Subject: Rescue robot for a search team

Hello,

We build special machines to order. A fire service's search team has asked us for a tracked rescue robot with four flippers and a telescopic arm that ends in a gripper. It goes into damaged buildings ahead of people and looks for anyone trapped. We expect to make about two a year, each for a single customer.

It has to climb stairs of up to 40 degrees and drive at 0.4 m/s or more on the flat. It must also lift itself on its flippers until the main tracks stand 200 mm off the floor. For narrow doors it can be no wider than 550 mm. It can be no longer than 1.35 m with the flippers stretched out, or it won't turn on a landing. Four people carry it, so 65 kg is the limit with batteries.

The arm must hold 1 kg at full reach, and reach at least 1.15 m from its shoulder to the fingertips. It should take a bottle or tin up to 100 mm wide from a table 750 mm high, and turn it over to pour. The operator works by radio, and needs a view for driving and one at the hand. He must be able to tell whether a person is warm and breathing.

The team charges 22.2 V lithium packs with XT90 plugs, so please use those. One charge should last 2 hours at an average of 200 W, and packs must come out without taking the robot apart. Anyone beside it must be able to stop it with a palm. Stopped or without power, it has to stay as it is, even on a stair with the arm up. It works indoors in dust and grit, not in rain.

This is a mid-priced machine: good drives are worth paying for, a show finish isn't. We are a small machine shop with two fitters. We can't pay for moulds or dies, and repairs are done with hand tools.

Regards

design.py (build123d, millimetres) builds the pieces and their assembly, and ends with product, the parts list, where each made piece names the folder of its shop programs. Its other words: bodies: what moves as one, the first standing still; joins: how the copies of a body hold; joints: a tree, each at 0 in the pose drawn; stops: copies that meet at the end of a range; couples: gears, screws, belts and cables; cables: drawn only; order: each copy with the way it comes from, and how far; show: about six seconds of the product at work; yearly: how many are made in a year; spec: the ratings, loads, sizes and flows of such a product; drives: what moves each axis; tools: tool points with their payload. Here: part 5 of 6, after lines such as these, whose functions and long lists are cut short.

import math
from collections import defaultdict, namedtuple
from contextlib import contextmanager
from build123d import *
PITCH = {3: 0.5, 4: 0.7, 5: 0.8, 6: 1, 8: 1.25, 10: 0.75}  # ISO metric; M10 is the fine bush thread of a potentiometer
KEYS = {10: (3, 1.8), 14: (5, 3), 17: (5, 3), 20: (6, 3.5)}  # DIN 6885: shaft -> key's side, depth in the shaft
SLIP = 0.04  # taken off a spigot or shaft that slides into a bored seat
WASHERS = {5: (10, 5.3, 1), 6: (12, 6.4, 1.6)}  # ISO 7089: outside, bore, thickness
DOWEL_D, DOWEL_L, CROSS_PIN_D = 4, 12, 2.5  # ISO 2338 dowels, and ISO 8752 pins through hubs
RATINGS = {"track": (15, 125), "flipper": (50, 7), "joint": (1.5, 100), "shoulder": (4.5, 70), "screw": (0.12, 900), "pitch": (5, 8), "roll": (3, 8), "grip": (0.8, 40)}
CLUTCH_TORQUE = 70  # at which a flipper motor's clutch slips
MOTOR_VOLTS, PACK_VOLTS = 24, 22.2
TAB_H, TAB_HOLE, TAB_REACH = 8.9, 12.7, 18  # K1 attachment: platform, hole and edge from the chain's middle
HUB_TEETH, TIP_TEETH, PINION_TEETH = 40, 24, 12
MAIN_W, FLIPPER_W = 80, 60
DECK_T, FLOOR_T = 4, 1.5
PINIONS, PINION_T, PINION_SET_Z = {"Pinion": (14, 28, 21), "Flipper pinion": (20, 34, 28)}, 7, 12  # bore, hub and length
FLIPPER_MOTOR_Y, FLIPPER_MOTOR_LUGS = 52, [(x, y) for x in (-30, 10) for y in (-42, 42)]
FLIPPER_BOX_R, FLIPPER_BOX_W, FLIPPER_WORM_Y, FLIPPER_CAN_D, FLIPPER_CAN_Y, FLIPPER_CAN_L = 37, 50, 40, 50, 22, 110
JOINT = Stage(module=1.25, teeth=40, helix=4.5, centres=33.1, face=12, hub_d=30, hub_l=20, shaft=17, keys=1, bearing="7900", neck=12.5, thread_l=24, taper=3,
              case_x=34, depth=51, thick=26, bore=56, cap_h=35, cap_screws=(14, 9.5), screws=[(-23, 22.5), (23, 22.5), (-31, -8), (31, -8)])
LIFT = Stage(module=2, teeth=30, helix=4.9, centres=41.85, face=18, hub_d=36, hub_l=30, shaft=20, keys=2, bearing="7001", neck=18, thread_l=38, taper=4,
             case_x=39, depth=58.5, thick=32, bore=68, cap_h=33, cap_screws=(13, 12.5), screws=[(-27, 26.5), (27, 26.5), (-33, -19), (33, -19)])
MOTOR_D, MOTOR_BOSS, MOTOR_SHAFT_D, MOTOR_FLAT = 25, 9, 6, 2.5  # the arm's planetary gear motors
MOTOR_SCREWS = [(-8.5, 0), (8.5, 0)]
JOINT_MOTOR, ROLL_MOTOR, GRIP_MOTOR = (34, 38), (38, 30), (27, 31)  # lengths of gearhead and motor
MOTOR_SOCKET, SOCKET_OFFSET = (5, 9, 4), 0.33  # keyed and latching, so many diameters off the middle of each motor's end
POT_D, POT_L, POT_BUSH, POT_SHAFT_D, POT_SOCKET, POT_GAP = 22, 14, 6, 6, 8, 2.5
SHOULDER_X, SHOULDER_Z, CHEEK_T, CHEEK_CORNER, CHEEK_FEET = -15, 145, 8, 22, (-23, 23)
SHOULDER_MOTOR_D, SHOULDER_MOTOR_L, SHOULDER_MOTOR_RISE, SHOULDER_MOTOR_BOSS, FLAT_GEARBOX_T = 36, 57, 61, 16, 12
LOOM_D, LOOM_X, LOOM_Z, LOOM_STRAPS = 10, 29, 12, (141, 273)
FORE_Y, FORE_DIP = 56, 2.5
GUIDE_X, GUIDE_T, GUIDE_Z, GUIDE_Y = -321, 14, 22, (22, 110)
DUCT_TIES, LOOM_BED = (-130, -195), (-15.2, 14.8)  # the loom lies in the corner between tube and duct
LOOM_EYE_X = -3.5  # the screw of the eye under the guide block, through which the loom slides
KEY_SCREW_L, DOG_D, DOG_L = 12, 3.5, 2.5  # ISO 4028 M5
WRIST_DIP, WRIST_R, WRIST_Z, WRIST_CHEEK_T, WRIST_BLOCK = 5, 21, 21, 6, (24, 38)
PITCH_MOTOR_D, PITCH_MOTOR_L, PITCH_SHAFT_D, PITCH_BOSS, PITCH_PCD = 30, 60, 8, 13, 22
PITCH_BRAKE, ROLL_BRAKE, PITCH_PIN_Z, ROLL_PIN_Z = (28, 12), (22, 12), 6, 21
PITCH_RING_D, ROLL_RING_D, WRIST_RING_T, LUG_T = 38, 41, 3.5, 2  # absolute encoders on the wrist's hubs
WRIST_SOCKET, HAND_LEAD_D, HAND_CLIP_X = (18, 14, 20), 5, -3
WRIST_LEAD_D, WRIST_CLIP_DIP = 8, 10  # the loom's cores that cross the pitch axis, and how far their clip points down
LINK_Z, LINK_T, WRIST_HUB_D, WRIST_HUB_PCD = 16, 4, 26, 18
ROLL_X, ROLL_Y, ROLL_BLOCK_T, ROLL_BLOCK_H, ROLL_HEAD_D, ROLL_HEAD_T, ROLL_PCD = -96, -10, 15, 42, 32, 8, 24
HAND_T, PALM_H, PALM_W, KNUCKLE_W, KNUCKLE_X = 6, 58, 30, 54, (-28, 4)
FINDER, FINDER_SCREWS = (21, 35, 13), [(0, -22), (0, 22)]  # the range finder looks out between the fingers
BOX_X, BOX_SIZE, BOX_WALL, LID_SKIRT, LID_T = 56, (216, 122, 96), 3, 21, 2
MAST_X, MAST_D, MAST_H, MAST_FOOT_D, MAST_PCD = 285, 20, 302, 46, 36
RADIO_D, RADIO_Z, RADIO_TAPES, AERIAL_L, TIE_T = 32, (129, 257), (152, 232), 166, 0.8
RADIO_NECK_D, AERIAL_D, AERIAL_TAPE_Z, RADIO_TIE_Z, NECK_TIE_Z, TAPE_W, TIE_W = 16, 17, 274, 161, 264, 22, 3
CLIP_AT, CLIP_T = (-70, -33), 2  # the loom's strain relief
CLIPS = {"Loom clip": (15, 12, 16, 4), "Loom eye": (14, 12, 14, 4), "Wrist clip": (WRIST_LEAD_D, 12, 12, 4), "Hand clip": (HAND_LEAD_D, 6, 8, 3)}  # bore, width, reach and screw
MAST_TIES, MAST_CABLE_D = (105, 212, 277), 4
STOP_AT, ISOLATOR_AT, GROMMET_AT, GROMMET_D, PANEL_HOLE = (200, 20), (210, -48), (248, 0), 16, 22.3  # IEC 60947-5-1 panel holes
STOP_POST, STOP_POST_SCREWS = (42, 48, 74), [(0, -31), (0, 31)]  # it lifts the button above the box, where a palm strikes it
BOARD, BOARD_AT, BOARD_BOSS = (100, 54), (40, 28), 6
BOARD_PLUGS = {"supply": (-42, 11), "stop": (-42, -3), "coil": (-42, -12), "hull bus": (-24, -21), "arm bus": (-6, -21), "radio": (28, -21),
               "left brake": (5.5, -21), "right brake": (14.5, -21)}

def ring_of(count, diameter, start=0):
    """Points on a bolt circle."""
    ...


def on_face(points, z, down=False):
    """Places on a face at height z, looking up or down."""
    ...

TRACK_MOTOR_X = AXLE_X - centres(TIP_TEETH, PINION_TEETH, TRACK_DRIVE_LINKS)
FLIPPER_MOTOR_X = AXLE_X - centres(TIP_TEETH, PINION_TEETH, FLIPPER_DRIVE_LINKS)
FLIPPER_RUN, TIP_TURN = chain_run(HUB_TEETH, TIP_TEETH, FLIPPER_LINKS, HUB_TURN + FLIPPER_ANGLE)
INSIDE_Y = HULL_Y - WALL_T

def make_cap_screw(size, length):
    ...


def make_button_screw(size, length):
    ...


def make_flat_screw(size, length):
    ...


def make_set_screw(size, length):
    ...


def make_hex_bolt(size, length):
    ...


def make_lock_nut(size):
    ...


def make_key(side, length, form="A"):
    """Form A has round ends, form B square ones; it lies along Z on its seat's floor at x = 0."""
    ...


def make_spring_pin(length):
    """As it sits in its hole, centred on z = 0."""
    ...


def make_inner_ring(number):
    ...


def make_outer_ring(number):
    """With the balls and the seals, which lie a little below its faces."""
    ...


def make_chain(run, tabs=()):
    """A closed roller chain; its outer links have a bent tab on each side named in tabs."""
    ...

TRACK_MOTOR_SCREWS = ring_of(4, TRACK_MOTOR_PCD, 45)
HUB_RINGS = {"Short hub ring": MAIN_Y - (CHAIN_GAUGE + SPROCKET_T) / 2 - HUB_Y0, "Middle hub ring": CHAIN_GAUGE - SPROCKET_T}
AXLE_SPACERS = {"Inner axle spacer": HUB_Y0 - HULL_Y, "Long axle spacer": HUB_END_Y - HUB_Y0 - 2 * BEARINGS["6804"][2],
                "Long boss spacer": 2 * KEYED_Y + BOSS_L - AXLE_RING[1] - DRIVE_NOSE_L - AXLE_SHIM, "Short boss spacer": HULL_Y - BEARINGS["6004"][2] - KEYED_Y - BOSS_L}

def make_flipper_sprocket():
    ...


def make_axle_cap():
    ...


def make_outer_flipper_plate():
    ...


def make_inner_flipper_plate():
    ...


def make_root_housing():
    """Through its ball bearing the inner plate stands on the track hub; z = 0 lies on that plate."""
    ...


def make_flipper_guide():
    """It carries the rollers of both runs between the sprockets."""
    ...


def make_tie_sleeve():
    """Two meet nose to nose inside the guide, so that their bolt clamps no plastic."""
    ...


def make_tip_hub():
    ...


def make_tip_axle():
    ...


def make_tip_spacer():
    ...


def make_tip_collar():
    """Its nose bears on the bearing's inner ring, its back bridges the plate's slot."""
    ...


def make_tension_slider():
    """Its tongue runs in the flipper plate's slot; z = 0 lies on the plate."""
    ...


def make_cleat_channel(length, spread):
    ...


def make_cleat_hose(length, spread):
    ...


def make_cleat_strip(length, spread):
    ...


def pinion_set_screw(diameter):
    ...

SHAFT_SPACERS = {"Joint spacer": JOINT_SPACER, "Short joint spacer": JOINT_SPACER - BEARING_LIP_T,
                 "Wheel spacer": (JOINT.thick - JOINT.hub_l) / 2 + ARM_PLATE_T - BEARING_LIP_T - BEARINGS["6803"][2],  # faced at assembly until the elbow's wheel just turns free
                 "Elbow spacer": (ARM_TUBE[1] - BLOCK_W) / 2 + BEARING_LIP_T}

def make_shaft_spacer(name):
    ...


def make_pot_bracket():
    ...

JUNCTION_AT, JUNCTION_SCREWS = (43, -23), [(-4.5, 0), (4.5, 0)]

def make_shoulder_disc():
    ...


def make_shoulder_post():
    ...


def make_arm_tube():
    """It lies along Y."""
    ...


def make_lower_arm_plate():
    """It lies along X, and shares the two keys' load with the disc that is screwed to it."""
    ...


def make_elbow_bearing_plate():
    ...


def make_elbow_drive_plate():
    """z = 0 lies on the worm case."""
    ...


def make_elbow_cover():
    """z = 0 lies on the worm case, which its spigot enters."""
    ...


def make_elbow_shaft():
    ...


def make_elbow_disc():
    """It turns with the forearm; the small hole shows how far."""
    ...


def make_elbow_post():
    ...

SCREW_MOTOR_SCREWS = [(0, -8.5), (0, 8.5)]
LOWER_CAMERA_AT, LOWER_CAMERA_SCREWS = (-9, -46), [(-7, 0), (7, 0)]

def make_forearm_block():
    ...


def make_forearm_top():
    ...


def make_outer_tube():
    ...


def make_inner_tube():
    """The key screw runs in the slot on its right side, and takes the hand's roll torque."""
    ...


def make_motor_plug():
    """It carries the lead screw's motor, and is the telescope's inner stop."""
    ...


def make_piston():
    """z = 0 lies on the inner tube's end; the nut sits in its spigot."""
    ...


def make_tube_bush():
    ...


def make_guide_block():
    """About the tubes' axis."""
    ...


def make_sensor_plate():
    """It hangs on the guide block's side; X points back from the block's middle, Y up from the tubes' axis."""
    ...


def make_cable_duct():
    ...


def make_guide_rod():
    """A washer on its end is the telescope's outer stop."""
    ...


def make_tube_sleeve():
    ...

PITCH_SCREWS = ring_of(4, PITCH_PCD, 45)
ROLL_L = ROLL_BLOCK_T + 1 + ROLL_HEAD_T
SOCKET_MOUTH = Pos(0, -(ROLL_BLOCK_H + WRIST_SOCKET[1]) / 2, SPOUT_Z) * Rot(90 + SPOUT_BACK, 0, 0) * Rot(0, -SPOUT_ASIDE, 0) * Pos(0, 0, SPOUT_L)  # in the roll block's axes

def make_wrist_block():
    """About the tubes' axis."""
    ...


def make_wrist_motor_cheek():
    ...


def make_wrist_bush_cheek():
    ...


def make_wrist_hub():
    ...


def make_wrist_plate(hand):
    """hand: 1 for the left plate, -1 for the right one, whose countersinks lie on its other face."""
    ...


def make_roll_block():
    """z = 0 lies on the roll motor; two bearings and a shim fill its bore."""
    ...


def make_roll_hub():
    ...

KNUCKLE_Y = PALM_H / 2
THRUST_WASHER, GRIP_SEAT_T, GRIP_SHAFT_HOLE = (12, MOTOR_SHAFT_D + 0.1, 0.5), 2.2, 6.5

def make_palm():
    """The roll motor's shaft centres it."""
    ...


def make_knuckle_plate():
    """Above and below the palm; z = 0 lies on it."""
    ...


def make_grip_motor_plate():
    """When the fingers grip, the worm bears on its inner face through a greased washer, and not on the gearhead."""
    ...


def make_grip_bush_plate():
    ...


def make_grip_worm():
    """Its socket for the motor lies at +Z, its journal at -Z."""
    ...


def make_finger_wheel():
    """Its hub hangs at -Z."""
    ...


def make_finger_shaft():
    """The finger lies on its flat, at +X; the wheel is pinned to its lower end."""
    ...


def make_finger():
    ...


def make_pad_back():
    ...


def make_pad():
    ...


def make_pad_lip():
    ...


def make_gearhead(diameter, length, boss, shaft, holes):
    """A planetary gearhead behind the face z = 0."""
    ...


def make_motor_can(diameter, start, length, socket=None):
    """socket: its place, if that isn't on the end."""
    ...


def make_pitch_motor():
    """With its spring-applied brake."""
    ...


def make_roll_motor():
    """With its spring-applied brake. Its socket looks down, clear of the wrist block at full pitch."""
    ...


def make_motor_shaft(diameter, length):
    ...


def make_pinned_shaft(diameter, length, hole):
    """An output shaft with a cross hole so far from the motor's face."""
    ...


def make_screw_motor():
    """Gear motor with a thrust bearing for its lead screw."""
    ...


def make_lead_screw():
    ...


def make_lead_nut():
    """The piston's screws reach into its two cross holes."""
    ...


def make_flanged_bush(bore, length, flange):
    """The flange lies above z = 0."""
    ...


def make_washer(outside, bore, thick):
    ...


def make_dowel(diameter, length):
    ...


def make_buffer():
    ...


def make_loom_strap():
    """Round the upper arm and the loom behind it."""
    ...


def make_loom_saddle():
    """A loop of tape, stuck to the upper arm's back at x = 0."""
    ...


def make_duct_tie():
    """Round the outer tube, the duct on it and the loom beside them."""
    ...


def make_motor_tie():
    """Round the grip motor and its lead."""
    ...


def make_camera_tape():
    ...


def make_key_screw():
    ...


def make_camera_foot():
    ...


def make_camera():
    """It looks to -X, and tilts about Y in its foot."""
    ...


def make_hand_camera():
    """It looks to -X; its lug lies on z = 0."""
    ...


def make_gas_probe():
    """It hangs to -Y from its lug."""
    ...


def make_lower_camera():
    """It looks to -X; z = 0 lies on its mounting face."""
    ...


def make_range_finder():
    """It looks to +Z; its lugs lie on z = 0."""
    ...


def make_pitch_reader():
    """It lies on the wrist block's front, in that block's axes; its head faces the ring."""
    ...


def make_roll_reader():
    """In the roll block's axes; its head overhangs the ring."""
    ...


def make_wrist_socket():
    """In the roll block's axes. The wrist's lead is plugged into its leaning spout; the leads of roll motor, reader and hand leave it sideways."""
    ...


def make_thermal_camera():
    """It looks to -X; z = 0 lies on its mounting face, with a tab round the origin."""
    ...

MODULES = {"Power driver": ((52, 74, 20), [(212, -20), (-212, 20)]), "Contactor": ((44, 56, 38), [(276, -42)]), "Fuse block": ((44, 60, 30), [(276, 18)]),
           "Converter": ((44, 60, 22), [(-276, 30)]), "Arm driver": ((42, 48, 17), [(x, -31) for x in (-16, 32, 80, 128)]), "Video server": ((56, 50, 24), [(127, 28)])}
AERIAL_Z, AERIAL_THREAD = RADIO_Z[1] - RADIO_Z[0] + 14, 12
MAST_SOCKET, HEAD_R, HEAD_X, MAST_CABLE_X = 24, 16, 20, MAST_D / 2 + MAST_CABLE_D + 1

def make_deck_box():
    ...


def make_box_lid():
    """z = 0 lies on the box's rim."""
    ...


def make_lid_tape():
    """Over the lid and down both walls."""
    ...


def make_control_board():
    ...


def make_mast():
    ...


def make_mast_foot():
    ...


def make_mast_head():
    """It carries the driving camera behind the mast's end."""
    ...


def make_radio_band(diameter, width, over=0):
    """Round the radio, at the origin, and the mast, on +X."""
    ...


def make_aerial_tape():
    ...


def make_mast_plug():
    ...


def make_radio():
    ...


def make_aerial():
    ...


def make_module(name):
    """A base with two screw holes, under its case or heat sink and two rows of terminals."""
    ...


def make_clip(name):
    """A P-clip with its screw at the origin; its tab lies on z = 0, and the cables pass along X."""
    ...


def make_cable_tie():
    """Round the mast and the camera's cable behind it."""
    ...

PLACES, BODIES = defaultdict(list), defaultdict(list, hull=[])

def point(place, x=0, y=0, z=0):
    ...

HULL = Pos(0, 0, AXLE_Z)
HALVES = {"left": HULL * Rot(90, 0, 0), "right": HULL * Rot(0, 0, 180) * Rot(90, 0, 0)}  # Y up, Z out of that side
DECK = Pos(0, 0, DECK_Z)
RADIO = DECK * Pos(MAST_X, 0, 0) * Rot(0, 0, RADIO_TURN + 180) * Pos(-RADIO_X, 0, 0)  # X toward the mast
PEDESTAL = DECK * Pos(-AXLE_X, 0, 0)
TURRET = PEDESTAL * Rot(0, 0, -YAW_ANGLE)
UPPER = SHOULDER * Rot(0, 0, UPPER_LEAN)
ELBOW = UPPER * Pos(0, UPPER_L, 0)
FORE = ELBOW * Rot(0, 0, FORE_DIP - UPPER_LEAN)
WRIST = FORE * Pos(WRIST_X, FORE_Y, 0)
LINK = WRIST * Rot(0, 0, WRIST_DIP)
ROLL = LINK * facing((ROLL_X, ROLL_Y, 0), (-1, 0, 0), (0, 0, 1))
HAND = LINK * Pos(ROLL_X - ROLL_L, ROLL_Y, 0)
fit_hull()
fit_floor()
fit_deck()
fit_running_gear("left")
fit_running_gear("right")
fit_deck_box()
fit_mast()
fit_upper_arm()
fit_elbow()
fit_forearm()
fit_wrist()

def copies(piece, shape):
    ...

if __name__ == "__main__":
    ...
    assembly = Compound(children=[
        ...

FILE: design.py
        *copies("Root housing", make_root_housing()),  # Root housing
        *copies("Inner flipper plate", make_inner_flipper_plate()),  # Inner flipper plate
        *copies("Tie sleeve", make_tie_sleeve()),  # Tie sleeve
        *copies("Tip hub", make_tip_hub()),  # Tip hub
        *copies("Flipper sprocket", make_flipper_sprocket()),  # Flipper sprocket
        *copies("Flipper guide", make_flipper_guide()),  # Flipper guide
        *copies("Flipper chain", make_chain(FLIPPER_RUN, (-1, 1))),  # Flipper chain
        *copies("Flipper cleat channel", make_cleat_channel(FLIPPER_W, TAB_HOLE)),  # Flipper cleat channel
        *copies("Flipper cleat hose", make_cleat_hose(FLIPPER_W, TAB_HOLE)),  # Flipper cleat hose
        *copies("Flipper cleat strip", make_cleat_strip(FLIPPER_W, TAB_HOLE)),  # Flipper cleat strip
        *copies("Tip spacer", make_tip_spacer()),  # Tip spacer
        *copies("Tip axle", make_tip_axle()),  # Tip axle
        *copies("Tip collar", make_tip_collar()),  # Tip collar
        *copies("Axle cap", make_axle_cap()),  # Axle cap
        *copies("Outer flipper plate", make_outer_flipper_plate()),  # Outer flipper plate
        *copies("Tension slider", make_tension_slider()),  # Tension slider
        *copies("Deck box", make_deck_box()),  # Deck box
        *copies("Arm driver", make_module("Arm driver")),  # Arm driver
        *copies("Video server", make_module("Video server")),  # Video server
        *copies("Control board", make_control_board()),  # Control board
        *copies("Loom clip", make_clip("Loom clip")),  # Loom clip
        *copies("Box lid", make_box_lid()),  # Box lid
        *copies("Lid tape", make_lid_tape()),  # Lid tape
        *copies("Mast foot", make_mast_foot()),  # Mast foot
        *copies("Mast", make_mast()),  # Mast
        *copies("Cable tie", make_cable_tie()),  # Cable tie
        *copies("Radio", make_radio()),  # Radio
        *copies("Radio tape", make_radio_band(RADIO_D, TAPE_W)),  # Radio tape
        *copies("Neck tie", make_radio_band(RADIO_NECK_D, TIE_W)),  # Neck tie
        *copies("Radio tie", make_radio_band(RADIO_D, TIE_W, TIE_T)),  # Radio tie
        *copies("Mast head", make_mast_head()),  # Mast head
        *copies("Mast plug", make_mast_plug()),  # Mast plug
        *copies("Camera foot", make_camera_foot()),  # Camera foot
        *copies("Camera", make_camera()),  # Camera
        *copies("Aerial", make_aerial()),  # Aerial
        *copies("Aerial tape", make_aerial_tape()),  # Aerial tape
        *copies("Lower arm plate", make_lower_arm_plate()),  # Lower arm plate
        *copies("Shoulder disc", make_shoulder_disc()),  # Shoulder disc
        *copies("Shoulder post", make_shoulder_post()),  # Shoulder post
        *copies("Pot bracket", make_pot_bracket()),  # Pot bracket
        *copies("Arm tube", make_arm_tube()),  # Arm tube
        *copies("Buffer", make_buffer()),  # Buffer
        *copies("Loom strap", make_loom_strap()),  # Loom strap
        *copies("Loom saddle", make_loom_saddle()),  # Loom saddle
        *copies("Elbow drive plate", make_elbow_drive_plate()),  # Elbow drive plate
        *copies("Wheel spacer", make_shaft_spacer("Wheel spacer")),  # Wheel spacer
        *copies("Elbow shaft", make_elbow_shaft()),  # Elbow shaft
        *copies("Elbow cover", make_elbow_cover()),  # Elbow cover
        *copies("Elbow spacer", make_shaft_spacer("Elbow spacer")),  # Elbow spacer
        *copies("Forearm block", make_forearm_block()),  # Forearm block
        *copies("Short joint spacer", make_shaft_spacer("Short joint spacer")),  # Short joint spacer
        *copies("Elbow bearing plate", make_elbow_bearing_plate()),  # Elbow bearing plate
        *copies("Elbow disc", make_elbow_disc()),  # Elbow disc
        *copies("Elbow post", make_elbow_post()),  # Elbow post
        *copies("Outer tube", make_outer_tube()),  # Outer tube
        *copies("Motor plug", make_motor_plug()),  # Motor plug
        *copies("Screw motor", make_screw_motor()),  # Screw motor
        *copies("Lead screw", make_lead_screw()),  # Lead screw
        *copies("Piston", make_piston()),  # Piston
        *copies("Lead nut", make_lead_nut()),  # Lead nut
        *copies("Inner tube", make_inner_tube()),  # Inner tube
        *copies("Tube bush", make_tube_bush()),  # Tube bush
        *copies("Guide block", make_guide_block()),  # Guide block
        *copies("Key screw", make_key_screw()),  # Key screw
        *copies("Cable duct", make_cable_duct()),  # Cable duct
        *copies("Forearm top", make_forearm_top()),  # Forearm top
        *copies("Duct tie", make_duct_tie()),  # Duct tie
        *copies("Loom eye", make_clip("Loom eye")),  # Loom eye
        *copies("Camera tape", make_camera_tape()),  # Camera tape
        *copies("Sensor plate", make_sensor_plate()),  # Sensor plate
        *copies("Lower camera", make_lower_camera()),  # Lower camera
        *copies("Thermal camera", make_thermal_camera()),  # Thermal camera
        *copies("Tube sleeve", make_tube_sleeve()),  # Tube sleeve
        *copies("Wrist block", make_wrist_block()),  # Wrist block
        *copies("Guide rod", make_guide_rod()),  # Guide rod
        *copies("Stop washer", make_washer(12, 4.3, 1)),  # Stop washer
        *copies("Pitch reader", make_pitch_reader()),  # Pitch reader
        *copies("Wrist bush cheek", make_wrist_bush_cheek()),  # Wrist bush cheek
        *copies("Wrist clip", make_clip("Wrist clip")),  # Wrist clip
        *copies("Bush 8", make_flanged_bush(8, 5.5, 15)),  # Bush 8
        *copies("Roll block", make_roll_block()),  # Roll block
        *copies("Roll gearhead", make_gearhead(MOTOR_D, ROLL_MOTOR[0], MOTOR_BOSS, MOTOR_SHAFT_D, MOTOR_SCREWS)),  # Roll gearhead
        *copies("Roll motor", make_roll_motor()),  # Roll motor
        *copies("Roll motor shaft", make_pinned_shaft(MOTOR_SHAFT_D, ROLL_L + HAND_T / 2, ROLL_PIN_Z)),  # Roll motor shaft
        *copies("Roll shim", make_washer(25.9, 22, 1)),  # Roll shim
        *copies("Roll hub", make_roll_hub()),  # Roll hub
        *copies("Roll encoder ring", make_washer(ROLL_RING_D, ROLL_HEAD_D + SLIP, WRIST_RING_T)),  # Roll encoder ring
        *copies("Roll reader", make_roll_reader()),  # Roll reader
        *copies("Wrist socket", make_wrist_socket()),  # Wrist socket
        *copies("Right wrist plate", make_wrist_plate(-1)),  # Right wrist plate
        *copies("Wrist hub", make_wrist_hub()),  # Wrist hub
        *copies("Pitch encoder ring", make_washer(PITCH_RING_D, WRIST_HUB_D + SLIP, WRIST_RING_T)),  # Pitch encoder ring
        *copies("Left wrist plate", make_wrist_plate(1)),  # Left wrist plate
        *copies("Wrist pin", make_dowel(PITCH_SHAFT_D, 24)),  # Wrist pin
        *copies("Palm", make_palm()),  # Palm
        *copies("Range finder", make_range_finder()),  # Range finder
        *copies("Knuckle plate", make_knuckle_plate()),  # Knuckle plate
        *copies("Finger shaft", make_finger_shaft()),  # Finger shaft
        *copies("Grip bush plate", make_grip_bush_plate()),  # Grip bush plate
        *copies("Bush 6", make_flanged_bush(6, 4, 12)),  # Bush 6
        *copies("Grip motor plate", make_grip_motor_plate()),  # Grip motor plate
        *copies("Grip gearhead", make_gearhead(MOTOR_D, GRIP_MOTOR[0], MOTOR_BOSS, MOTOR_SHAFT_D, MOTOR_SCREWS)),  # Grip gearhead
        *copies("Grip motor", make_motor_can(MOTOR_D, *GRIP_MOTOR)),  # Grip motor
        *copies("Grip motor shaft", make_motor_shaft(MOTOR_SHAFT_D, 14)),  # Grip motor shaft
        *copies("Thrust washer", make_washer(*THRUST_WASHER)),  # Thrust washer
        *copies("Motor tie", make_motor_tie()),  # Motor tie
        *copies("Grip worm", make_grip_worm()),  # Grip worm
        *copies("Finger wheel", make_finger_wheel()),  # Finger wheel
        *copies("Finger", make_finger()),  # Finger
        *copies("Pad back", make_pad_back()),  # Pad back
        *copies("Pad", make_pad()),  # Pad
        *copies("Pad lip", make_pad_lip()),  # Pad lip
        *copies("Gas probe", make_gas_probe()),  # Gas probe
        *copies("Hand camera", make_hand_camera()),  # Hand camera
        *copies("Hand clip", make_clip("Hand clip")),  # Hand clip
        *copies("Wrist motor cheek", make_wrist_motor_cheek()),  # Wrist motor cheek
        *copies("Pitch gearhead", make_gearhead(PITCH_MOTOR_D + 2, PITCH_MOTOR_L / 2, PITCH_BOSS, PITCH_SHAFT_D, PITCH_SCREWS)),  # Pitch gearhead
        *copies("Pitch motor", make_pitch_motor()),  # Pitch motor
        *copies("Pitch motor shaft", make_pinned_shaft(PITCH_SHAFT_D, WRIST_Z + WRIST_CHEEK_T, WRIST_Z + WRIST_CHEEK_T - PITCH_PIN_Z)),  # Pitch motor shaft
        *copies("Bearing 6004 inner ring", make_inner_ring("6004")),  # Bearing 6004 inner ring
        *copies("Bearing 6004 outer ring", make_outer_ring("6004")),  # Bearing 6004 outer ring
        *copies("Bearing 6005 inner ring", make_inner_ring("6005")),  # Bearing 6005 inner ring
        *copies("Bearing 6005 outer ring", make_outer_ring("6005")),  # Bearing 6005 outer ring
        *copies("Bearing 6803 inner ring", make_inner_ring("6803")),  # Bearing 6803 inner ring
        *copies("Bearing 6803 outer ring", make_outer_ring("6803")),  # Bearing 6803 outer ring
        *copies("Bearing 6804 inner ring", make_inner_ring("6804")),  # Bearing 6804 inner ring
        *copies("Bearing 6804 outer ring", make_outer_ring("6804")),  # Bearing 6804 outer ring
        *copies("Bearing 6810 inner ring", make_inner_ring("6810")),  # Bearing 6810 inner ring
        *copies("Bearing 6810 outer ring", make_outer_ring("6810")),  # Bearing 6810 outer ring
        *copies("Bearing 6901 inner ring", make_inner_ring("6901")),  # Bearing 6901 inner ring
        *copies("Bearing 6901 outer ring", make_outer_ring("6901")),  # Bearing 6901 outer ring
        *copies("Bearing 7001 inner ring", make_inner_ring("7001")),  # Bearing 7001 inner ring
        *copies("Bearing 7001 outer ring", make_outer_ring("7001")),  # Bearing 7001 outer ring
        *copies("Bearing 7900 inner ring", make_inner_ring("7900")),  # Bearing 7900 inner ring
        *copies("Bearing 7900 outer ring", make_outer_ring("7900")),  # Bearing 7900 outer ring
        *copies("Button screw M3x4", make_button_screw(3, 4)),  # Button screw M3x4
        *copies("Button screw M3x6", make_button_screw(3, 6)),  # Button screw M3x6
        *copies("Button screw M3x8", make_button_screw(3, 8)),  # Button screw M3x8
        *copies("Button screw M3x10", make_button_screw(3, 10)),  # Button screw M3x10
        *copies("Button screw M4x6", make_button_screw(4, 6)),  # Button screw M4x6
        *copies("Button screw M4x8", make_button_screw(4, 8)),  # Button screw M4x8
        *copies("Button screw M4x10", make_button_screw(4, 10)),  # Button screw M4x10
        *copies("Button screw M4x12", make_button_screw(4, 12)),  # Button screw M4x12
        *copies("Button screw M4x16", make_button_screw(4, 16)),  # Button screw M4x16
        *copies("Button screw M5x8", make_button_screw(5, 8)),  # Button screw M5x8
        *copies("Button screw M5x12", make_button_screw(5, 12)),  # Button screw M5x12
        *copies("Button screw M5x40", make_button_screw(5, 40)),  # Button screw M5x40
        *copies("Button screw M6x16", make_button_screw(6, 16)),  # Button screw M6x16

        *copies("Cap screw M3x8", make_cap_screw(3, 8)),  # Cap screw M3x8
        *copies("Cap screw M3x10", make_cap_screw(3, 10)),  # Cap screw M3x10
        *copies("Cap screw M3x16", make_cap_screw(3, 16)),  # Cap screw M3x16
        *copies("Cap screw M3x20", make_cap_screw(3, 20)),  # Cap screw M3x20
        *copies("Cap screw M3x25", make_cap_screw(3, 25)),  # Cap screw M3x25
        *copies("Cap screw M3x35", make_cap_screw(3, 35)),  # Cap screw M3x35
        *copies("Cap screw M4x35", make_cap_screw(4, 35)),  # Cap screw M4x35
        *copies("Dowel", make_dowel(DOWEL_D, DOWEL_L)),  # Dowel
        *copies("Flat screw M3x8", make_flat_screw(3, 8)),  # Flat screw M3x8
        *copies("Flat screw M3x10", make_flat_screw(3, 10)),  # Flat screw M3x10
        *copies("Flat screw M3x12", make_flat_screw(3, 12)),  # Flat screw M3x12
        *copies("Flat screw M3x16", make_flat_screw(3, 16)),  # Flat screw M3x16
        *copies("Flat screw M4x10", make_flat_screw(4, 10)),  # Flat screw M4x10
        *copies("Flat screw M4x12", make_flat_screw(4, 12)),  # Flat screw M4x12
        *copies("Flat screw M4x16", make_flat_screw(4, 16)),  # Flat screw M4x16
        *copies("Flat screw M4x25", make_flat_screw(4, 25)),  # Flat screw M4x25
        *copies("Flat screw M5x16", make_flat_screw(5, 16)),  # Flat screw M5x16
        *copies("Flat screw M6x16", make_flat_screw(6, 16)),  # Flat screw M6x16
        *copies("Hex bolt M4x30", make_hex_bolt(4, 30)),  # Hex bolt M4x30
        *copies("Hex bolt M5x20", make_hex_bolt(5, 20)),  # Hex bolt M5x20
        *copies("Hex bolt M6x20", make_hex_bolt(6, 20)),  # Hex bolt M6x20
        *copies("Key 5x16", make_key(5, 16)),  # Key 5x16
        *copies("Key 5x20", make_key(5, 20)),  # Key 5x20
        *copies("Key 6x25", make_key(6, 25)),  # Key 6x25
        *copies("Key 6x28", make_key(6, 28)),  # Key 6x28
        *copies("Key 6x45", make_key(6, 45)),  # Key 6x45
        *copies("Square key 3x12", make_key(3, 12, "B")),  # Square key 3x12
        *copies("Square key 6x16", make_key(6, 16, "B")),  # Square key 6x16
        *copies("Lock nut M3", make_lock_nut(3)),  # Lock nut M3
        *copies("Lock nut M5", make_lock_nut(5)),  # Lock nut M5
        *copies("Set screw M3x3", make_set_screw(3, 3)),  # Set screw M3x3
        *copies("Set screw M3x6", make_set_screw(3, 6)),  # Set screw M3x6
        *copies("Set screw M4x4", make_set_screw(4, 4)),  # Set screw M4x4
        *copies("Set screw M4x6", make_set_screw(4, 6)),  # Set screw M4x6
        *copies("Set screw M4x8", make_set_screw(4, 8)),  # Set screw M4x8
        *copies("Set screw M5x6", make_set_screw(5, 6)),  # Set screw M5x6
        *copies("Set screw M5x8", make_set_screw(5, 8)),  # Set screw M5x8
        *copies("Spring pin 2.5x16", make_spring_pin(16)),  # Spring pin 2.5x16
        *copies("Spring pin 2.5x24", make_spring_pin(24)),  # Spring pin 2.5x24
        *copies("Washer M5", make_washer(*WASHERS[5])),  # Washer M5
        *copies("Washer M6", make_washer(*WASHERS[6])),  # Washer M6
    ])

AL, AL_PROFILE, STEEL, ACETAL = "aluminium 6061-T6", "aluminium 6063-T6", "steel C45", "acetal (POM)"
MADE = {  # material and finish
    (AL, "aluminium"): [
        "Side plate", "End plate", "Bearing housing", "Bulkhead", "Shelf", "Bay roof", "Floor", "Deck", "Track hub", *AXLE_SPACERS, "Root housing", "Tie sleeve", "Tip hub", "Tip spacer", "Tip collar",
        "Tension slider", "Main cleat strip", "Flipper cleat strip", "Worm case", "Worm cap", "Shoulder case", "Shoulder cap", "Worm motor plate", *SHAFT_SPACERS, "Column spacer", "Pot bracket", "Turret wall", "Turret front",
        "Turret top", "Riser ring", "Yaw cover", "Shoulder base", "Shoulder cheek", "Transfer case", "Transfer cover", "Shoulder post", "Lower arm plate", "Elbow bearing plate", "Elbow drive plate",
        "Elbow cover", "Elbow post", "Forearm block", "Forearm top", "Motor plug", "Guide block", "Sensor plate", "Wrist block", "Wrist motor cheek", "Wrist bush cheek",
        "Wrist hub", "Left wrist plate", "Right wrist plate", "Roll block", "Roll hub", "Palm", "Knuckle plate", "Finger", "Mast foot", "Mast head"],
    (AL, "#23271f paint"): ["Side panel", "Outer flipper plate", "Inner flipper plate"],
    (AL, "#1e1e20 anodised aluminium"): ["Grip motor plate", "Grip bush plate", "Guide rod", "Tube sleeve", *HUB_RINGS, "Idler hub ring", "Outer hub ring"],
    (AL, "#3c3630 anodised aluminium"): ["Main sprocket", "Flipper sprocket", "Drive sprocket", "Small sprocket"],
    (AL, "#e8382e anodised aluminium"): ["Shoulder disc", "Elbow disc"],
    (AL_PROFILE, "aluminium"): ["Main cleat channel", "Flipper cleat channel", "Arm tube", "Inner tube", "Mast"],
    (AL_PROFILE, "#1e1e20 anodised aluminium"): ["Outer tube"],
    ("PVC", "black plastic"): ["Cable duct"],
    (STEEL, "#5c483c blackened steel"): ["Keyed boss", "Drive boss", "Axle cap"],
    (STEEL, "steel"): ["Tip axle", "Column", "Spindle", "Shoulder shaft", "Elbow shaft", "Grip worm", "Finger shaft"],
    ("alloy steel 42CrMo4", "steel"): ["Worm", "Shoulder worm", "Idler gear", "Motor gear"],  # cut from bar that is sold quenched and tempered to about 30 HRC
    ("hardened shaft steel", "steel"): ["Flipper shaft"],
    ("phosphor bronze", "bronze"): ["Finger wheel"],
    (ACETAL, "black plastic"): ["Chain rail", "Flipper guide", "Piston", "Tube bush"],
    ("phenolic laminate", "#a2552e plastic"): ["Pad back"],
    ("rubber EPDM", "black rubber"): ["Main cleat hose", "Flipper cleat hose", "Pad", "Pad lip"],
    ("PA12", "#e9b62c plastic"): ["Deck box"],
    ("PA12", "#1c8fdc plastic"): ["Box lid"],
    ("PA12", "black plastic"): ["Stop post"],
    ("FR4", "green"): ["Control board"],
}
PIECES = {piece: {"folder": piece.lower().replace(" ", "_"), "material": material, "finish": finish} for (material, finish), pieces in MADE.items() for piece in pieces}
for hose in ("Main cleat hose", "Flipper cleat hose"):
    PIECES[hose]["inside"] = "#1f4f9c rubber"


def bought(name, material, finish, grams=None, threads=(), **more):
    return {"bought": name, "material": material, "finish": finish, **({"grams": grams} if grams else {}), **({"threads": list(threads)} if threads else {}), **more}


def threads(places, size, depth, male=False, pitch=None):
    return [{"male": male, "d": size, "pitch": pitch or PITCH[size], "from": point(place), "to": point(place, z=-depth)} for place in places]


def gear_motor_parts(name, sold_as, holes, finishes, grams):
    return {f"{name} gearhead": bought(sold_as, "steel", finishes[0], grams[0], threads(on_face(holes, 0), 3, 6)),
            f"{name} motor": bought(sold_as, "steel", finishes[1], grams[1]), f"{name} motor shaft": bought(sold_as, "steel", "steel")}


def rating(motor, watts):
    torque, rpm = RATINGS[motor]
    return f"{MOTOR_VOLTS} V, {watts} W, {rpm} rpm, {torque} N m"


TRACK_MOTOR = f"planetary gear motor 60 mm, {rating('track', 250)}, with encoder and a 7 W power-off brake that holds 30 N m at the output"
FLIPPER_MOTOR = f"self-locking two-stage worm gear motor, {FLIPPER_WORM_Y} mm centres, {rating('flipper', 90)}, with a torque limiter set to {CLUTCH_TORQUE} N m"
XT90_PAIR = "XT90 battery connector, 90 A: panel socket and cable plug"
SHOULDER_MOTOR = f"gear motor 555 with flat spur gearbox, {rating('shoulder', 45)}"
SCREW_DRIVE = f"lead screw gear motor 22 mm, {rating('screw', 15)}, Tr8 x 2 with nut, thrust bearing and encoder"
POT, CAMERA = "Hall potentiometer 22 mm, 360 deg, 5 V, M10 x 0.75 bush, split splined shaft", "colour camera 12 V 1 W, with foot"
STOP, ISOLATOR = "latching mushroom emergency stop switch for a 22 mm hole, 1 NC 10 A", "battery isolator switch 22 mm, 32 V, 100 A, with key"
BLACK, PURPLE = "black plastic", "#b05cd0 plastic"
SWITCH_THREAD = {"size": 22, "pitch": 1}
PIECES.update({
    "Track motor": bought(TRACK_MOTOR, "steel", "grey steel", 1850, threads(on_face(TRACK_MOTOR_SCREWS, 0), 5, 12)),
    "Track motor shaft": bought(TRACK_MOTOR, "steel", "steel"),
    "Flipper motor": bought(FLIPPER_MOTOR, "aluminium", "grey aluminium", 2400, threads(on_face(FLIPPER_MOTOR_LUGS, INSIDE_Y - FLIPPER_MOTOR_Y), 6, 12)),
    "Flipper motor shaft": bought(FLIPPER_MOTOR, "steel", "steel"),
    **{name: bought(f"sprocket 08B-1, {PINION_TEETH} teeth, bore {bore}, keyway {KEYS[bore][0]}", STEEL, "steel", None, threads(pinion_set_screw(hub), 5, (hub - bore) / 2))
       for name, (bore, hub, _) in PINIONS.items()},
    "Axle encoder ring": bought("magnetic ring 44 x 20 x 8 for an absolute encoder", "aluminium", "grey steel", 30),
    "Axle reader": bought("sealed reader 5 V for a 44 mm absolute ring", "plastic", BLACK, 8),
    "Battery socket": bought(XT90_PAIR, "PA6", "yellow plastic", 9),
    "Battery plug": bought(XT90_PAIR, "PA6", "yellow plastic", 9),
    "Pack fuse": bought("covered MIDI fuse holder with a 50 A fuse, 32 V, breaks 2 kA", "plastic", BLACK, 30),
    "Track drive chain": bought("roller chain 08B-1, 34 pitches", "steel", "grey steel", 300),
    "Flipper drive chain": bought("roller chain 08B-1, 46 pitches", "steel", "grey steel", 400),
    "Main chain": bought("roller chain 08B-1, 118 pitches, K1 attachments on the outer links", "steel", "#4a4038 steel", 1170),
    "Flipper chain": bought("roller chain 08B-1, 76 pitches, K1 attachments on the outer links", "steel", "#4a4038 steel", 750),
    **gear_motor_parts("Joint", f"coreless planetary gear motor 25 mm, {rating('joint', 20)}, with a drive pin in its shaft", MOTOR_SCREWS, ("steel", "blackened steel"), (95, 115)),
    **gear_motor_parts("Pitch", f"planetary gear motor 32 mm, {rating('pitch', 10)}, with a 1.5 W power-off brake", PITCH_SCREWS, ("grey steel", "grey steel"), (130, 105)),
    **gear_motor_parts("Roll", f"planetary gear motor 25 mm, {rating('roll', 6)}, with a 1.5 W power-off brake that holds 3 N m at the output", MOTOR_SCREWS, ("steel", "grey steel"), (90, 80)),
    **gear_motor_parts("Grip", f"planetary gear motor 25 mm, {rating('grip', 6)}", MOTOR_SCREWS, ("blackened steel", "blackened steel"), (65, 50)),
    "Flat gearbox": bought(SHOULDER_MOTOR, "zinc", "#2f5668 paint", 170),
    "Shoulder motor": bought(SHOULDER_MOTOR, "steel", "#8a949c steel", 220),
    "Shoulder motor shaft": bought(SHOULDER_MOTOR, "steel", "steel"),
    "Screw motor": bought(SCREW_DRIVE, "steel", "blackened steel", 130, threads(on_face(SCREW_MOTOR_SCREWS, 0), 3, 6)),
    "Lead screw": bought(SCREW_DRIVE, "steel", "steel"),
    "Lead nut": bought(SCREW_DRIVE, "brass", "brass"),
    "Potentiometer": bought(POT, "aluminium", "#b9b08e aluminium", 18, threads([Location()], 10, POT_BUSH, male=True)),
    "Potentiometer shaft": bought(POT, "stainless steel", "steel"),
    "Worm shim": bought("shim ring 18 x 22 x 1", "steel", "steel"),
    "Axle shim": bought("shim ring DIN 988 20 x 28 x 1", "steel", "steel"),
    "Thrust washer": bought("hardened shim ring DIN 988 6 x 12 x 0.5", "steel", "steel"),
    "Key screw": bought("set screw with dog point ISO 4028 M5 x 12", "steel", "blackened steel", None, threads([Location()], 5, KEY_SCREW_L - DOG_L, male=True)),
    "Roll shim": bought("shim ring 22 x 26 x 1", "steel", "steel"),
    "Stop washer": bought("large washer ISO 7093 M4", "steel", "steel"),
    "Idler pin": bought("hardened dowel pin 8 m6 x 20, ISO 8734", "steel", "steel"),
    "Needle bearing": bought("drawn cup needle bearing HK0810, 8 x 12 x 10", "steel", "steel", 3),
    **{name: bought(f"throated worm wheel CuAl10, module {stage.module}, {stage.teeth} teeth, for one right-handed start of {stage.helix} deg, bore {stage.shaft}, keywayed",
                    "aluminium bronze", "bronze") for name, stage in (("Worm wheel", JOINT), ("Shoulder wheel", LIFT))},
    "Shoulder shim": bought("shim ring 22 x 28 x 1", "steel", "steel"),
    "Wrist pin": {"bought": "ISO2338 8x24"},
    "Circlip": bought("shaft circlip DIN 471 17 x 1", "spring steel", "blackened steel", flexible=True),
    "Bush 8": bought("flanged plain bush 8 x 10 x 5.5, flange 15, plastic", "PA6", "grey plastic"),
    "Bush 6": bought("flanged plain bush 6 x 8 x 4, flange 12, plastic", "PA6", "grey plastic"),
    "Buffer": bought("rubber buffer 34 x 19 with M4 stud", "rubber", "black rubber", 25, threads([Location()], 4, 8, male=True)),
    "Grommet": bought("push-in rubber grommet for a 16 mm hole in 4 mm plate", "rubber", "black rubber"),
    "Cable tie": bought("nylon cable tie, 3 wide", "PA6", BLACK, flexible=True),
    "Duct tie": bought("nylon cable tie, 3 wide and 200 long", "PA6", BLACK, flexible=True),
    **{name: bought(f"nylon P-clip {bore} x {wide} for M{screw}", "PA6", BLACK) for name, (bore, wide, _, screw) in CLIPS.items()},
    **{name: bought(f"nylon cable tie, 3 wide and {long} long", "PA6", BLACK, flexible=True) for name, long in (("Neck tie", 140), ("Radio tie", 160), ("Motor tie", 100))},
    "Aerial tape": bought("band of cloth tape, 22 wide and 60 long", "fabric", PURPLE, 1),
    "Camera tape": bought("band of cloth tape, 100 long", "fabric", PURPLE, 1),
    "Loom strap": bought("hook-and-loop strap 20 x 250", "fabric", PURPLE, 3),
    "Loom saddle": bought("self-adhesive hook-and-loop cable loop 20 x 90", "fabric", PURPLE, 2),
    "Battery strap": bought("hook-and-loop strap 25 x 350", "fabric", BLACK, 8),
    "Radio tape": bought("band of cloth tape, 22 wide", "fabric", PURPLE, 3),
    "Mast plug": bought("ribbed plug for 20 x 1.5 tube", "LDPE", BLACK),
    "Lid tape": bought("cloth tape 40 wide", "fabric", PURPLE, 3),
    "Battery": bought("lithium polymer pack 6S, 22.2 V, 12 Ah, with protection board, thermistor, balance plug and leads for an XT90 plug", "plastic", "#30343c plastic", 1550),
    "Power driver": bought("dual motor driver 34 V, 2 x 30 A, serial bus, encoder inputs", "aluminium", "#303030 aluminium", 70),
    "Arm driver": bought("dual motor driver 34 V, 2 x 7 A, serial bus, encoder and potentiometer inputs", "FR4", "#1c5a34 plastic", 22),
    "Contactor": bought("DC contactor 100 A, coil 24 V 3 W", "plastic", BLACK, 130),
    "Fuse block": bought("blade fuse block 32 V with two feeds and a negative bus: 40, 40 and 15 A; 3 and 2 A", "plastic", BLACK, 80),
    "Converter": bought("DC converter 24 V to 12 V, 3 A", "aluminium", "aluminium", 70),
    "Video server": bought("video server and network switch 12 V 5 W, 6 channels, 3 serial ports and a 5 V outlet", "aluminium", "grey aluminium", 90),
    "Stop button": bought(STOP, "plastic", "red plastic", 25, threads([Pos(0, 0, -DECK_T)], depth=10, male=True, **SWITCH_THREAD)),
    "Stop button block": bought(STOP, "plastic", BLACK, 30, threads([Location()], depth=12, **SWITCH_THREAD)),
    "Isolator": bought(ISOLATOR, "plastic", "red plastic", 25, threads([Pos(0, 0, -DECK_T)], depth=10, male=True, **SWITCH_THREAD)),
    "Isolator block": bought(ISOLATOR, "plastic", BLACK, 70, threads([Location()], depth=12, **SWITCH_THREAD)),
    "Junction block": bought("latching connector block with 4 sockets, 6 ways, 10 A", "plastic", "#8c2a24 plastic", 15),
    "Radio": bought("5 GHz radio bridge 12 V 6 W", "plastic", "white plastic", 150, threads([Pos(0, 0, AERIAL_Z + 10)], AERIAL_THREAD, 10, True, 1)),
    "Aerial": bought("5 GHz rod aerial, screwed on", "plastic", "#c2b595 plastic", 50, threads([Pos(0, 0, AERIAL_Z + 12)], AERIAL_THREAD, 12, False, 1)),
    "Camera": bought(CAMERA, "plastic", "#35322c plastic", 25),
    "Camera foot": bought(CAMERA, "steel", "grey steel"),
    "Hand camera": bought("micro camera 12 V 0.6 W, with lug", "plastic", BLACK, 8),
    "Gas probe": bought("carbon dioxide and temperature probe 5 V, with lug", "plastic", "#d08a3c plastic", 10),
    "Range finder": bought("laser range finder 5 V 0.6 W, serial, with lugs", "plastic", "#3a3430 plastic", 10),
    "Lower camera": bought("board camera 12 V 0.6 W in a case", "plastic", "#3a3430 plastic", 15, threads(on_face(LOWER_CAMERA_SCREWS, 0), 3, 6)),
    "Pitch encoder ring": bought("magnetic ring 38 x 26 x 3.5 for an absolute encoder", "aluminium", "grey steel", 7),
    "Roll encoder ring": bought("magnetic ring 41 x 32 x 3.5 for an absolute encoder", "aluminium", "grey steel", 6),
    "Pitch reader": bought("reader 5 V for a 38 mm absolute ring", "plastic", BLACK, 2),
    "Roll reader": bought("reader 5 V for a 41 mm absolute ring", "plastic", BLACK, 2),
    "Wrist socket": bought("keyed, latching angled socket, 19 ways, 3 A, with lug", "plastic", BLACK, 9),
    "Thermal camera": bought("thermal camera 5 V 1.5 W, with tab", "plastic", "#d8402c plastic", 45),
})


def cable(d, finish, *legs):
    """legs: (body, place, points in that place's axes). The cable runs smoothly through the points."""
    stations = [(body, (place * Pos(*at)).position) for body, place, *points in legs for at in points]
    chords = [(b - a).normalized() for (_, a), (_, b) in zip(stations, stations[1:])]
    ways = [(a + b).normalized() for a, b in zip(chords, chords[1:])] or chords
    ways = [chords[0] * 2 * chords[0].dot(ways[0]) - ways[0], *ways[:len(chords) - 1], chords[-1] * 2 * chords[-1].dot(ways[-1]) - ways[-1]]
    return {"d": d, "finish": finish, "through": [[body, [round(v, 1) for v in at], [round(v, 3) for v in way]] for (body, at), way in zip(stations, ways)]}


def plug(name):
    """A leg that rises from one of the control board's connectors."""
    x, y = BOARD_PLUGS[name]
    return "hull", DECK * Pos(*BOARD_AT, BOX_WALL + BOARD_BOSS + 1.6), (x, y, 0), (x, y, 14)


def socket(body, motor, diameter, length):
    """A leg that runs into the socket on a motor's end."""
    return body, motor, *[(SOCKET_OFFSET * diameter, 0, -length - out) for out in (10, 0)]


def hull(*points):
    return "hull", HULL, *points


def deck(*points):
    return "hull", DECK, *points


def pair(d, beside, *legs):
    """A red lead, and its black return so far beside it."""
    return [cable(d, RED, *legs), cable(d, RUBBER, *[(body, place * Pos(*beside), *points) for body, place, *points in legs])]


def gripped(d, way):
    """Through the loom's clip, which squeezes its five cables together."""
    (x, y), (bore, wide, _, _) = CLIP_AT, CLIPS["Loom clip"]
    aside, up = ring_of(1, bore - d, way)[0]
    return deck(*[(x + side * wide / 2, y + aside, CLIP_Z + up) for side in (1, 0, -1)])


def slack(up, outside):
    """Round a loop on the deck that pays out for yaw and shoulder."""
    loop = [(-97, -23, 9, 50), (-106, 0, 12, 10), (-106, 28, 14, 5), (-114, 52, 19, 40), (-136, 61, 31, 90), (-158, 51, 43, 140), (-165, 25, 46, 180), (-161, -4, 46, 190)]
    return [(u + outside * math.cos(math.radians(way)), v + outside * math.sin(math.radians(way)), z + up / 2) for u, v, z, way in loop]


def trunk(back, left):
    """The way from the clip over the shoulder and up the arm's back, for a cable that lies so far from the loom's middle."""
    rise = [(119, 80), (122, 118)], [(119, 165), (99, 199)]
    climb = [(86, 67), (54, 80), (34, 108), (LOOM_X, LOOM_STRAPS[0]), (LOOM_X + 4, 205), (LOOM_X, LOOM_STRAPS[1])]
    return [deck(*slack(1.8 * back, -left), (-152 + left, -33, 52 + back)),
            *[(body, TURRET, *[(x + back, -5 - left, z) for x, z in points]) for body, points in zip(("hull", "turret"), rise)],
            ("upper arm", UPPER, *[(x + back, y + back * (y < 100), LOOM_Z + left) for x, y in climb])]


# Supply rails. Single leads are red with a black return; every other cable has both leads, and its signal cores, in one sheath.
#   22.2 V, 80 A peak: each battery -> plug -> its own 50 A fuse -> isolator; the black leads, and every return, meet on the fuse block's negative bus
#   drives, 22.2 V: isolator -> contactor -> fuse block -> 40 A to each power driver (2 x 30 A), and 15 A to the four arm drivers (2 x 7 A)
#   logic, 22.2 V: isolator -> fuse block -> 2 A to the control board, and 3 A to the converter; it stays on when the drives are cut
#   12 V, 3 A: converter -> video server -> radio and cameras; the server's 5 V outlet feeds thermal camera, range finder and gas probe
#   5 V, 0.5 A: the control board's regulator for its processor; each driver feeds its own encoders and potentiometers
# Drives and inputs
#   left track (28 A peak) with its encoder, and front flippers (6 A): the rear power driver; right track and rear flippers: the front one; a cable each
#   each flipper shaft's absolute encoder: the power driver beside it, which reports the angle on the bus
#   wrist pitch and roll, with absolute encoders on their hubs: arm driver 1, by the loom; grip (sensed by its current): arm driver 2, by the loom
#   telescope, with encoder, homed on its inner stop: arm driver 2, by its own lead; elbow with its potentiometer: arm driver 3, by its own lead
#   shoulder with its potentiometer: arm driver 3, through the junction block; yaw with its potentiometer: arm driver 4
#   stop button: control board, in series with the contactor's coil and with the coils of both track brakes (0.3 A each, a cable each)
#   brakes of wrist pitch and roll (0.06 A each): across arm driver 1's supply, by the loom; the worms and the lead screw lock themselves
#   the wrist socket's 19 ways: roll motor 2, its brake 2, its reader 4, grip 2, hand camera 3, range finder and gas probe 2 each, and a 5 V pair for both
#   so a stop, a blown fuse or a flat battery leaves tracks, flippers and arm held where they are
#   guide block's three cameras: video server, through the duct; hand camera, range finder and gas probe: video server, by the loom; mast camera and radio: through the grommet
#   all drivers: serial bus from the control board, which has its commands from the video server's first serial port
RUBBER, RED = "black rubber", "#c8281e plastic"
CLIP_Z = CLIPS["Loom clip"][0] / 2 + CLIP_T
HALF_TURNS = (HULL, HULL * Rot(0, 0, 180))
DRIVER_GAPS = [x for x, _ in MODULES["Arm driver"][1][:-1]]
SOCKET_X = JUNCTION_AT[0] + 32
FLIPPER_CAN_END = FLIPPER_BOX_R + 23 + FLIPPER_CAN_L - FLIPPER_MOTOR_X
COIL = [(-262 - 30 * math.sin(k * math.pi / 3), 88 + 1.8 * k, -10 - 30 * math.cos(k * math.pi / 3)) for k in range(11)]  # set in the loom's sheath; it takes up the telescope's slack
BED, DUCT_MOUTH = (FORE_Y + LOOM_BED[1], LOOM_BED[0]), (-286, 77, 2)
EYE = (GUIDE_Y[0] - CLIPS["Loom eye"][0] / 2 - CLIP_T, LOOM_EYE_X - CLIPS["Loom eye"][2])
WRIST_GRIP = PLACES["Wrist clip"][0] * Pos(0, CLIPS["Wrist clip"][2], CLIP_T + WRIST_LEAD_D / 2)  # the clip's eye, with X back along the lead
WRIST_FORK = ("inner tube", WRIST_GRIP, (12, 0, 0))  # where the loom's sheath ends and its leads part
BREAKOUT = (HAND_CLIP_X + CLIPS["Hand clip"][2], 4 - KNUCKLE_Y, KNUCKLE_W / 2 + CLIP_T + HAND_LEAD_D / 2)  # where the hand's lead fans out, beyond its clip
HAND_WIRES = [("#e08a28 plastic", 30, [(-42, 22, 40), (-59, 12, 37)]), ("#e6cf52 plastic", 8, [(-44, 4, 42), (-58, 7, 37)]),
              ("#3858a8 plastic", -12, [(-56, -12, 46), (-78, -9, 40), (-84, -18, 34)]), ("white plastic", 24, [(-66, 20, 50), (-88, 0, 44), (-87, -17, 34)])]
CABLES = [
    # each battery to its plug, and from the socket through its fuse to the isolator, or to the negative bus
    *[cable(6, finish, ("hull", half, (82, 15, 146 + y), (74, 32, 148 + y), (46, 42, 150 + y), (x + 12, 38, 140 + y / 2), (x + 1, 34, 122), (x, 34, 110)))
      for half in HALVES.values() for finish, x, y in ((RED, 5, -4), (RUBBER, -5, 4))],
    *[cable(6, RED, ("hull", half, (5, 34, 74), (9, 34, 55), (27, 34, 45), (43, 34, 52), (48, 34, 66))) for half in HALVES.values()],
    cable(6, RED, hull((72, -66, 34), (80, -48, 36), (108, -42, 42), (150, -50, 42), (195, -54, 40))),
    cable(6, RED, hull((-72, 66, 34), (-66, 42, 30), (-38, 10, 24), (10, -14, 22), (70, -26, 28), (140, -38, 40), (195, -42, 40))),
    cable(6, RUBBER, hull((-5, -74, 34), (0, -52, 28), (26, -36, 22), (90, -34, 24), (146, -28, 36), (186, -24, 16), (220, -12, -12), (255, 2, -33))),
    cable(6, RUBBER, hull((5, 74, 34), (9, 54, 35), (28, 30, 40), (70, 10, 42), (120, -6, 37), (152, -14, 35), (186, -15, 12), (220, -2, -14), (255, 12, -34))),
    # isolator to the fuses of the logic, and through the contactor to those of the drives
    cable(6, RED, hull((225, -40, 36), (254, -28, 30), (272, -2, 6), (274, 14, -27))),
    cable(6, RED, hull((225, -54, 36), (252, -54, 30), (269, -50, 8), (271, -44, -19))),
    cable(6, RED, hull((289, -44, -19), (290, -34, 2), (290, -16, 8), (290, 3, -1), (289, 12, -27))),
    # fuse block to the two power drivers and the arm drivers
    *pair(5, (0, 6, 0), hull((255, 0, -46), (237, -2, -45))),
    *pair(5, (0, 0, 5.5), hull((255, 21, -49), (222, 23, -48), (186, 21, -47), (149, 6, -46), (90, -3, -47), (0, -3, -47), (-90, 4, -47), (-149, 8, -47), (-187, 10, -48))),
    *pair(3, (0, 3.2, 0), hull((266, 2, -27), (268, -8, 12), (245, -18, 42), (205, -20, 48), (140, -6, 50), (40, 16, 46), (-8, 18, 40), (-30, 16, 56)),
          deck((-32, 12, 24), (-26, -4, 42), (-18, -24, 36), (-16, -30, 20))),
    *[lead for x in DRIVER_GAPS for lead in pair(3, (0, 3.2, 0), deck((x + 20, -40, 12), (x + 28, -40, 12)))],
    # track motors, flipper motors and the flipper shafts' encoders, each from the driver at its end
    *[cable(7, RUBBER, ("hull", half, (210, 12, -44), (208, 15, -22), (196, 23, -5), (TRACK_MOTOR_X + 28, 28, 1))) for half in HALF_TURNS],
    *[cable(6, RUBBER, ("hull", half, (187, -30, -46), (149, -30, -44), (118, -29, -36), (FLIPPER_CAN_END, -29, -33))) for half in HALF_TURNS],
    *[cable(3, RUBBER, ("hull", half, (218, -68, -12), (217, -66, -24), (214, -56, -33), (212, -52, -44))) for half in HALF_TURNS],
    # fuse block to converter, and on to the video server
    cable(4, RUBBER, hull((255, 30, -46), (200, 28, -51), (149, 16, -52), (90, 4, -53), (0, 4, -53), (-90, -3, -53), (-149, -14, -52), (-200, -26, -50),
                          (-250, -22, -48), (-272, -10, -48), (-276, 1, -48))),
    cable(4, RUBBER, hull((-276, 30, -35), (-272, 32, 10), (-246, 36, 40), (-149, 42, 44), (-66, 44, 40), (-40, 44, 56)),
          deck((-36, 44, 30), (-8, 48, 56), (80, 46, 56), (112, 42, 44), (116, 40, 27))),
    # the control board's supply, stop button, contactor's coil, brakes and buses
    cable(3, RED, plug("supply"), deck((-12.5, 39, 34), (-23, 39, 24)), hull((-23, 39, 56), (-4, 40, 49), (100, 36, 53), (225, 42, 46), (268, 36, 14), (272, 30, -27))),
    cable(3, RUBBER, plug("stop"), deck((-12.5, 31, 34), (-23, 33, 24)), hull((-23, 33, 56), (-4, 34, 48), (100, 28, 50), (182, 21, 42)),
          deck((*STOP_AT, -4), (*STOP_AT, 12), (*STOP_AT, STOP_POST[2] - DECK_T - 34))),
    cable(3, RUBBER, plug("left brake"), deck((30, 14, 42), (-6, 19, 44), (-23, 21, 24)), hull((-23, 21, 56), (-6, 24, 45), (64, 38, 48), (132, 44, 44), (TRACK_MOTOR_X, 45, 23))),
    cable(3, RUBBER, plug("right brake"), deck((38, 16, 48), (-10, 24, 50), (-31, 26, 24)), hull((-31, 26, 56), (-44, 16, 44), (-90, -20, 43), (-132, -42, 40), (-TRACK_MOTOR_X, -45, 23))),
    cable(3, RUBBER, plug("coil"), deck((-12.5, 22, 34), (-23, 27, 24)),
          hull((-23, 27, 56), (-4, 28, 50), (100, 14, 53), (176, -10, 52), (222, -12, 53), (264, -18, 44), (280, -42, 12), (280, -52, -19))),
    cable(3, RUBBER, plug("hull bus"), deck((4, 8, 40), (-14, 10, 40), (-23, 11, 24)),
          hull((-23, 11, 56), (-4, 6, 38), (70, -4, 36), (170, -2, 36), (186, -8, 10), (198, -12, -18), (200, -12, -37))),
    cable(3, RUBBER, hull((187, -16, -48), (149, -12, -53), (90, -10, -54), (0, -9, -54), (-90, 12, -54), (-149, 18, -53), (-187, 18, -48))),
    cable(3, RUBBER, plug("arm bus"), deck((34, -6, 36), (34, -20, 30), (34, -22, 20))),
    *[cable(3, RUBBER, deck((x + 20, -24, 12), (x + 28, -24, 12))) for x in DRIVER_GAPS],
    cable(3, RUBBER, plug("radio"), deck((80, 12, 42), (104, 22, 42), (112, 26, 27))),
    # the mast's radio and camera
    cable(4, RED, deck((124, 14, 27), (112, 14, 52), (20, 20, 62), (-28, 24, 54), (-38, 24, 24)),
          hull((-37, 24, 56), (-14, 26, 34), (30, 14, 44), (100, 4, 46), (160, -22, 50), (205, -25, 40), (236, -14, 38), (247, -2, 56)),
          deck((248, -2, 30), (268, -20, 66), (295, -24, 100), (295, -22, 126), (277, -19, 128), (268, -8, 108), (268, 12, 100)), ("hull", RADIO, (0, 0, RADIO_Z[0] - 12), (0, 0, RADIO_Z[0]))),
    cable(MAST_CABLE_D, RUBBER, deck((134, 20, 27), (122, 22, 58), (20, 28, 68), (-30, 32, 58), (-39, 32, 24)),
          hull((-38, 33, 56), (-14, 36, 34), (30, 34, 44), (100, 36, 44), (208, 38, 40), (240, 22, 40), (248, 3, 56)),
          deck((252, 6, 26), (280, 20, 50), (298, 6, 76), *[(MAST_X + MAST_CABLE_X, 0, z) for z in (98, 120, 270, 280)],
               (305, 0, 289), (317, 0, 292), (328, 0, 300), (329, 0, 316), (MAST_X + HEAD_X + 10, 0, MAST_H + 24))),
    # motors and potentiometers of yaw and shoulder
    cable(4, RUBBER, deck((124, -26, 20), (112, -22, 40), (40, -16, 46), (-52, -16, 27)), ("hull", PEDESTAL, (164, -8, 27), (138, 16, 24)),
          socket("hull", PLACES["Joint motor"][0], MOTOR_D, sum(JOINT_MOTOR))),
    cable(3, RUBBER, ("hull", PEDESTAL, (15, 0, -6), (40, 2, -14), (100, 10, -16)), hull((-66, 14, 44), (-39, 14, 56)),
          deck((-39, 14, 30), (-20, 2, 56), (112, -14, 50), (134, -24, 20))),
    cable(5, RUBBER, deck((76, -24, 20), (62, -24, 36), (-20, -32, 30), (-48, CLIP_AT[1], 19)), gripped(5, 86), deck((-87, -28, 17), (-93, -14, 18), *slack(8.5, 15)[1:-1]), ("hull", TURRET, (68, 22, 50), (70, 0, 58), (82, -11, 72)),
          ("turret", TURRET, (102, -16, 80), (117, -18, 95), (108, -17, 111), (90, -17, 112), (SOCKET_X, -17, 112))),
    cable(3, RED, ("turret", TURRET, (SOCKET_X, -29, 112), (86, -29, 112), (99, -20, 120), (104, 6, 124), (114, 36, 132), (132, 50, 156)),
          socket("turret", PLACES["Shoulder motor"][0] * Pos(SHOULDER_MOTOR_RISE, 0), SHOULDER_MOTOR_D, FLAT_GEARBOX_T + SHOULDER_MOTOR_L)),
    cable(3, RUBBER, ("turret", TURRET, (SOCKET_X, -29, 102), (86, -30, 102), (95, -41, 105), (82, -55, 112), (40, -62, 116), (0, -62, 112), (SHOULDER_X, -60, 118), (SHOULDER_X, -60, SHOULDER_Z - 15))),
    # the loom: tied along the forearm, and free to slide in its eye
    cable(LOOM_D, RUBBER, deck((-36, CLIP_AT[1], 16), (-51, CLIP_AT[1], 10)), gripped(LOOM_D, 270), *trunk(0, 0), ("upper arm", ELBOW, (30, -118, 4), (31, -82, -30), (22, -44, -64)),
          ("forearm", FORE, (-4, -6, -78), (-42, 26, -68), (-74, 54, -44), (-98, 67, -24), (-114, 70.5, -17), (DUCT_TIES[0] - 2, *BED), (-160, *BED), (DUCT_TIES[1] + 6, *BED), (DUCT_TIES[1] - 6, *BED), (-228, 78, -23), *COIL,
           (-226, 104, -22), (-232, 84, -50), (-250, 52, -54), (-274, 24, -32), (GUIDE_X + 20, *EYE), (GUIDE_X - 4, *EYE), (-368, 16, -16)),
          ("inner tube", FORE, (-420, 28, -25), (-480, 53, -32)), WRIST_FORK),
    cable(4, RUBBER, deck((-48, CLIP_AT[1], 14), (-34, -33, 28), (16, -30, 32), (32, -30, 20))),
    cable(4, RUBBER, deck((-48, CLIP_AT[1], 14), (-32, -36, 34), (40, -24, 54), (122, 0, 52), (140, 12, 27))),
    # the wrist's lead: gripped level with the pitch axis, and plugged in under the roll block; its loop swings out sideways as the hand dips
    cable(WRIST_LEAD_D, RUBBER, WRIST_FORK, ("inner tube", WRIST_GRIP, (3, 0, 0), (-7, 0, 0), (-17, 0.7, 1.4)),
          ("wrist", WRIST, (6, -5, -39), (-9, -16, -52), (-22, -31, -64), (-36, -49, -70), (-52, -66, -64), (-66, -75, -46), (-75, -70, -26)),
          ("wrist", ROLL * SOCKET_MOUTH, (0, 0, 3), (0, 0, -5))),
    # the leads to the motors of pitch and roll, with their brakes, and to both readers
    cable(3, RUBBER, WRIST_FORK, ("inner tube", WRIST, (46, -24, -33), (47, -40, -18), (44, -36, 14), (36, -18, 44), (28, 10, 70), (27, 12, 100), (19, 4, 114)),
          socket("inner tube", PLACES["Pitch motor"][0], PITCH_BRAKE[0], PITCH_MOTOR_L + PITCH_BRAKE[1])),
    cable(2, RUBBER, WRIST_FORK, ("inner tube", WRIST, (43, -24, -32), (42, -40, -16), (26, -42, 4), (21, -26, 13), (21.5, -5.5, 13))),
    cable(2.5, RUBBER, ("wrist", LINK, (-76, -38, 0), (-64, -38, 0), (-55, -33, 0), (-53, -24, 0))),
    cable(2, RUBBER, ("wrist", LINK, (-82, -31, 7), (-83, -22, 12), (-84, -10, 14.3), (-86, 3, 10), (-90, 11, 3), (ROLL_X, 12, 0))),
    # the hand's lead, with a loop for half a turn each way, and its wires to grip motor, range finder, hand camera and gas probe
    cable(HAND_LEAD_D, RUBBER, ("wrist", HAND, (39, -24, -9), (43, -27, -30), (50, -30, -56), (34, -32, -78)),
          ("hand", HAND, (13, -36, -62), (14, -44, -34), (18, -58, -6), (14, -64, 18), (7, -52, 30), (BREAKOUT[0], -38, BREAKOUT[2]), BREAKOUT)),
    cable(3, RUBBER, ("hand", HAND, (7, -52, 30), (-6, -66, 28), (-28, -66, 20), (-50, -56, 12), (-64, -53, 10), (-80, -53, 10), (-94, -59, 13), (-108, -60, 13), (-111, -48, 10)),
          socket("hand", PLACES["Grip motor"][0], MOTOR_D, sum(GRIP_MOTOR))),
    cable(2, RUBBER, ("hand", HAND, BREAKOUT, (1, -12, 35), (-16, -3, 35), (-31, 0, 24), (-29, 0, 11), (-HAND_T - FINDER[2], 0, 7))),
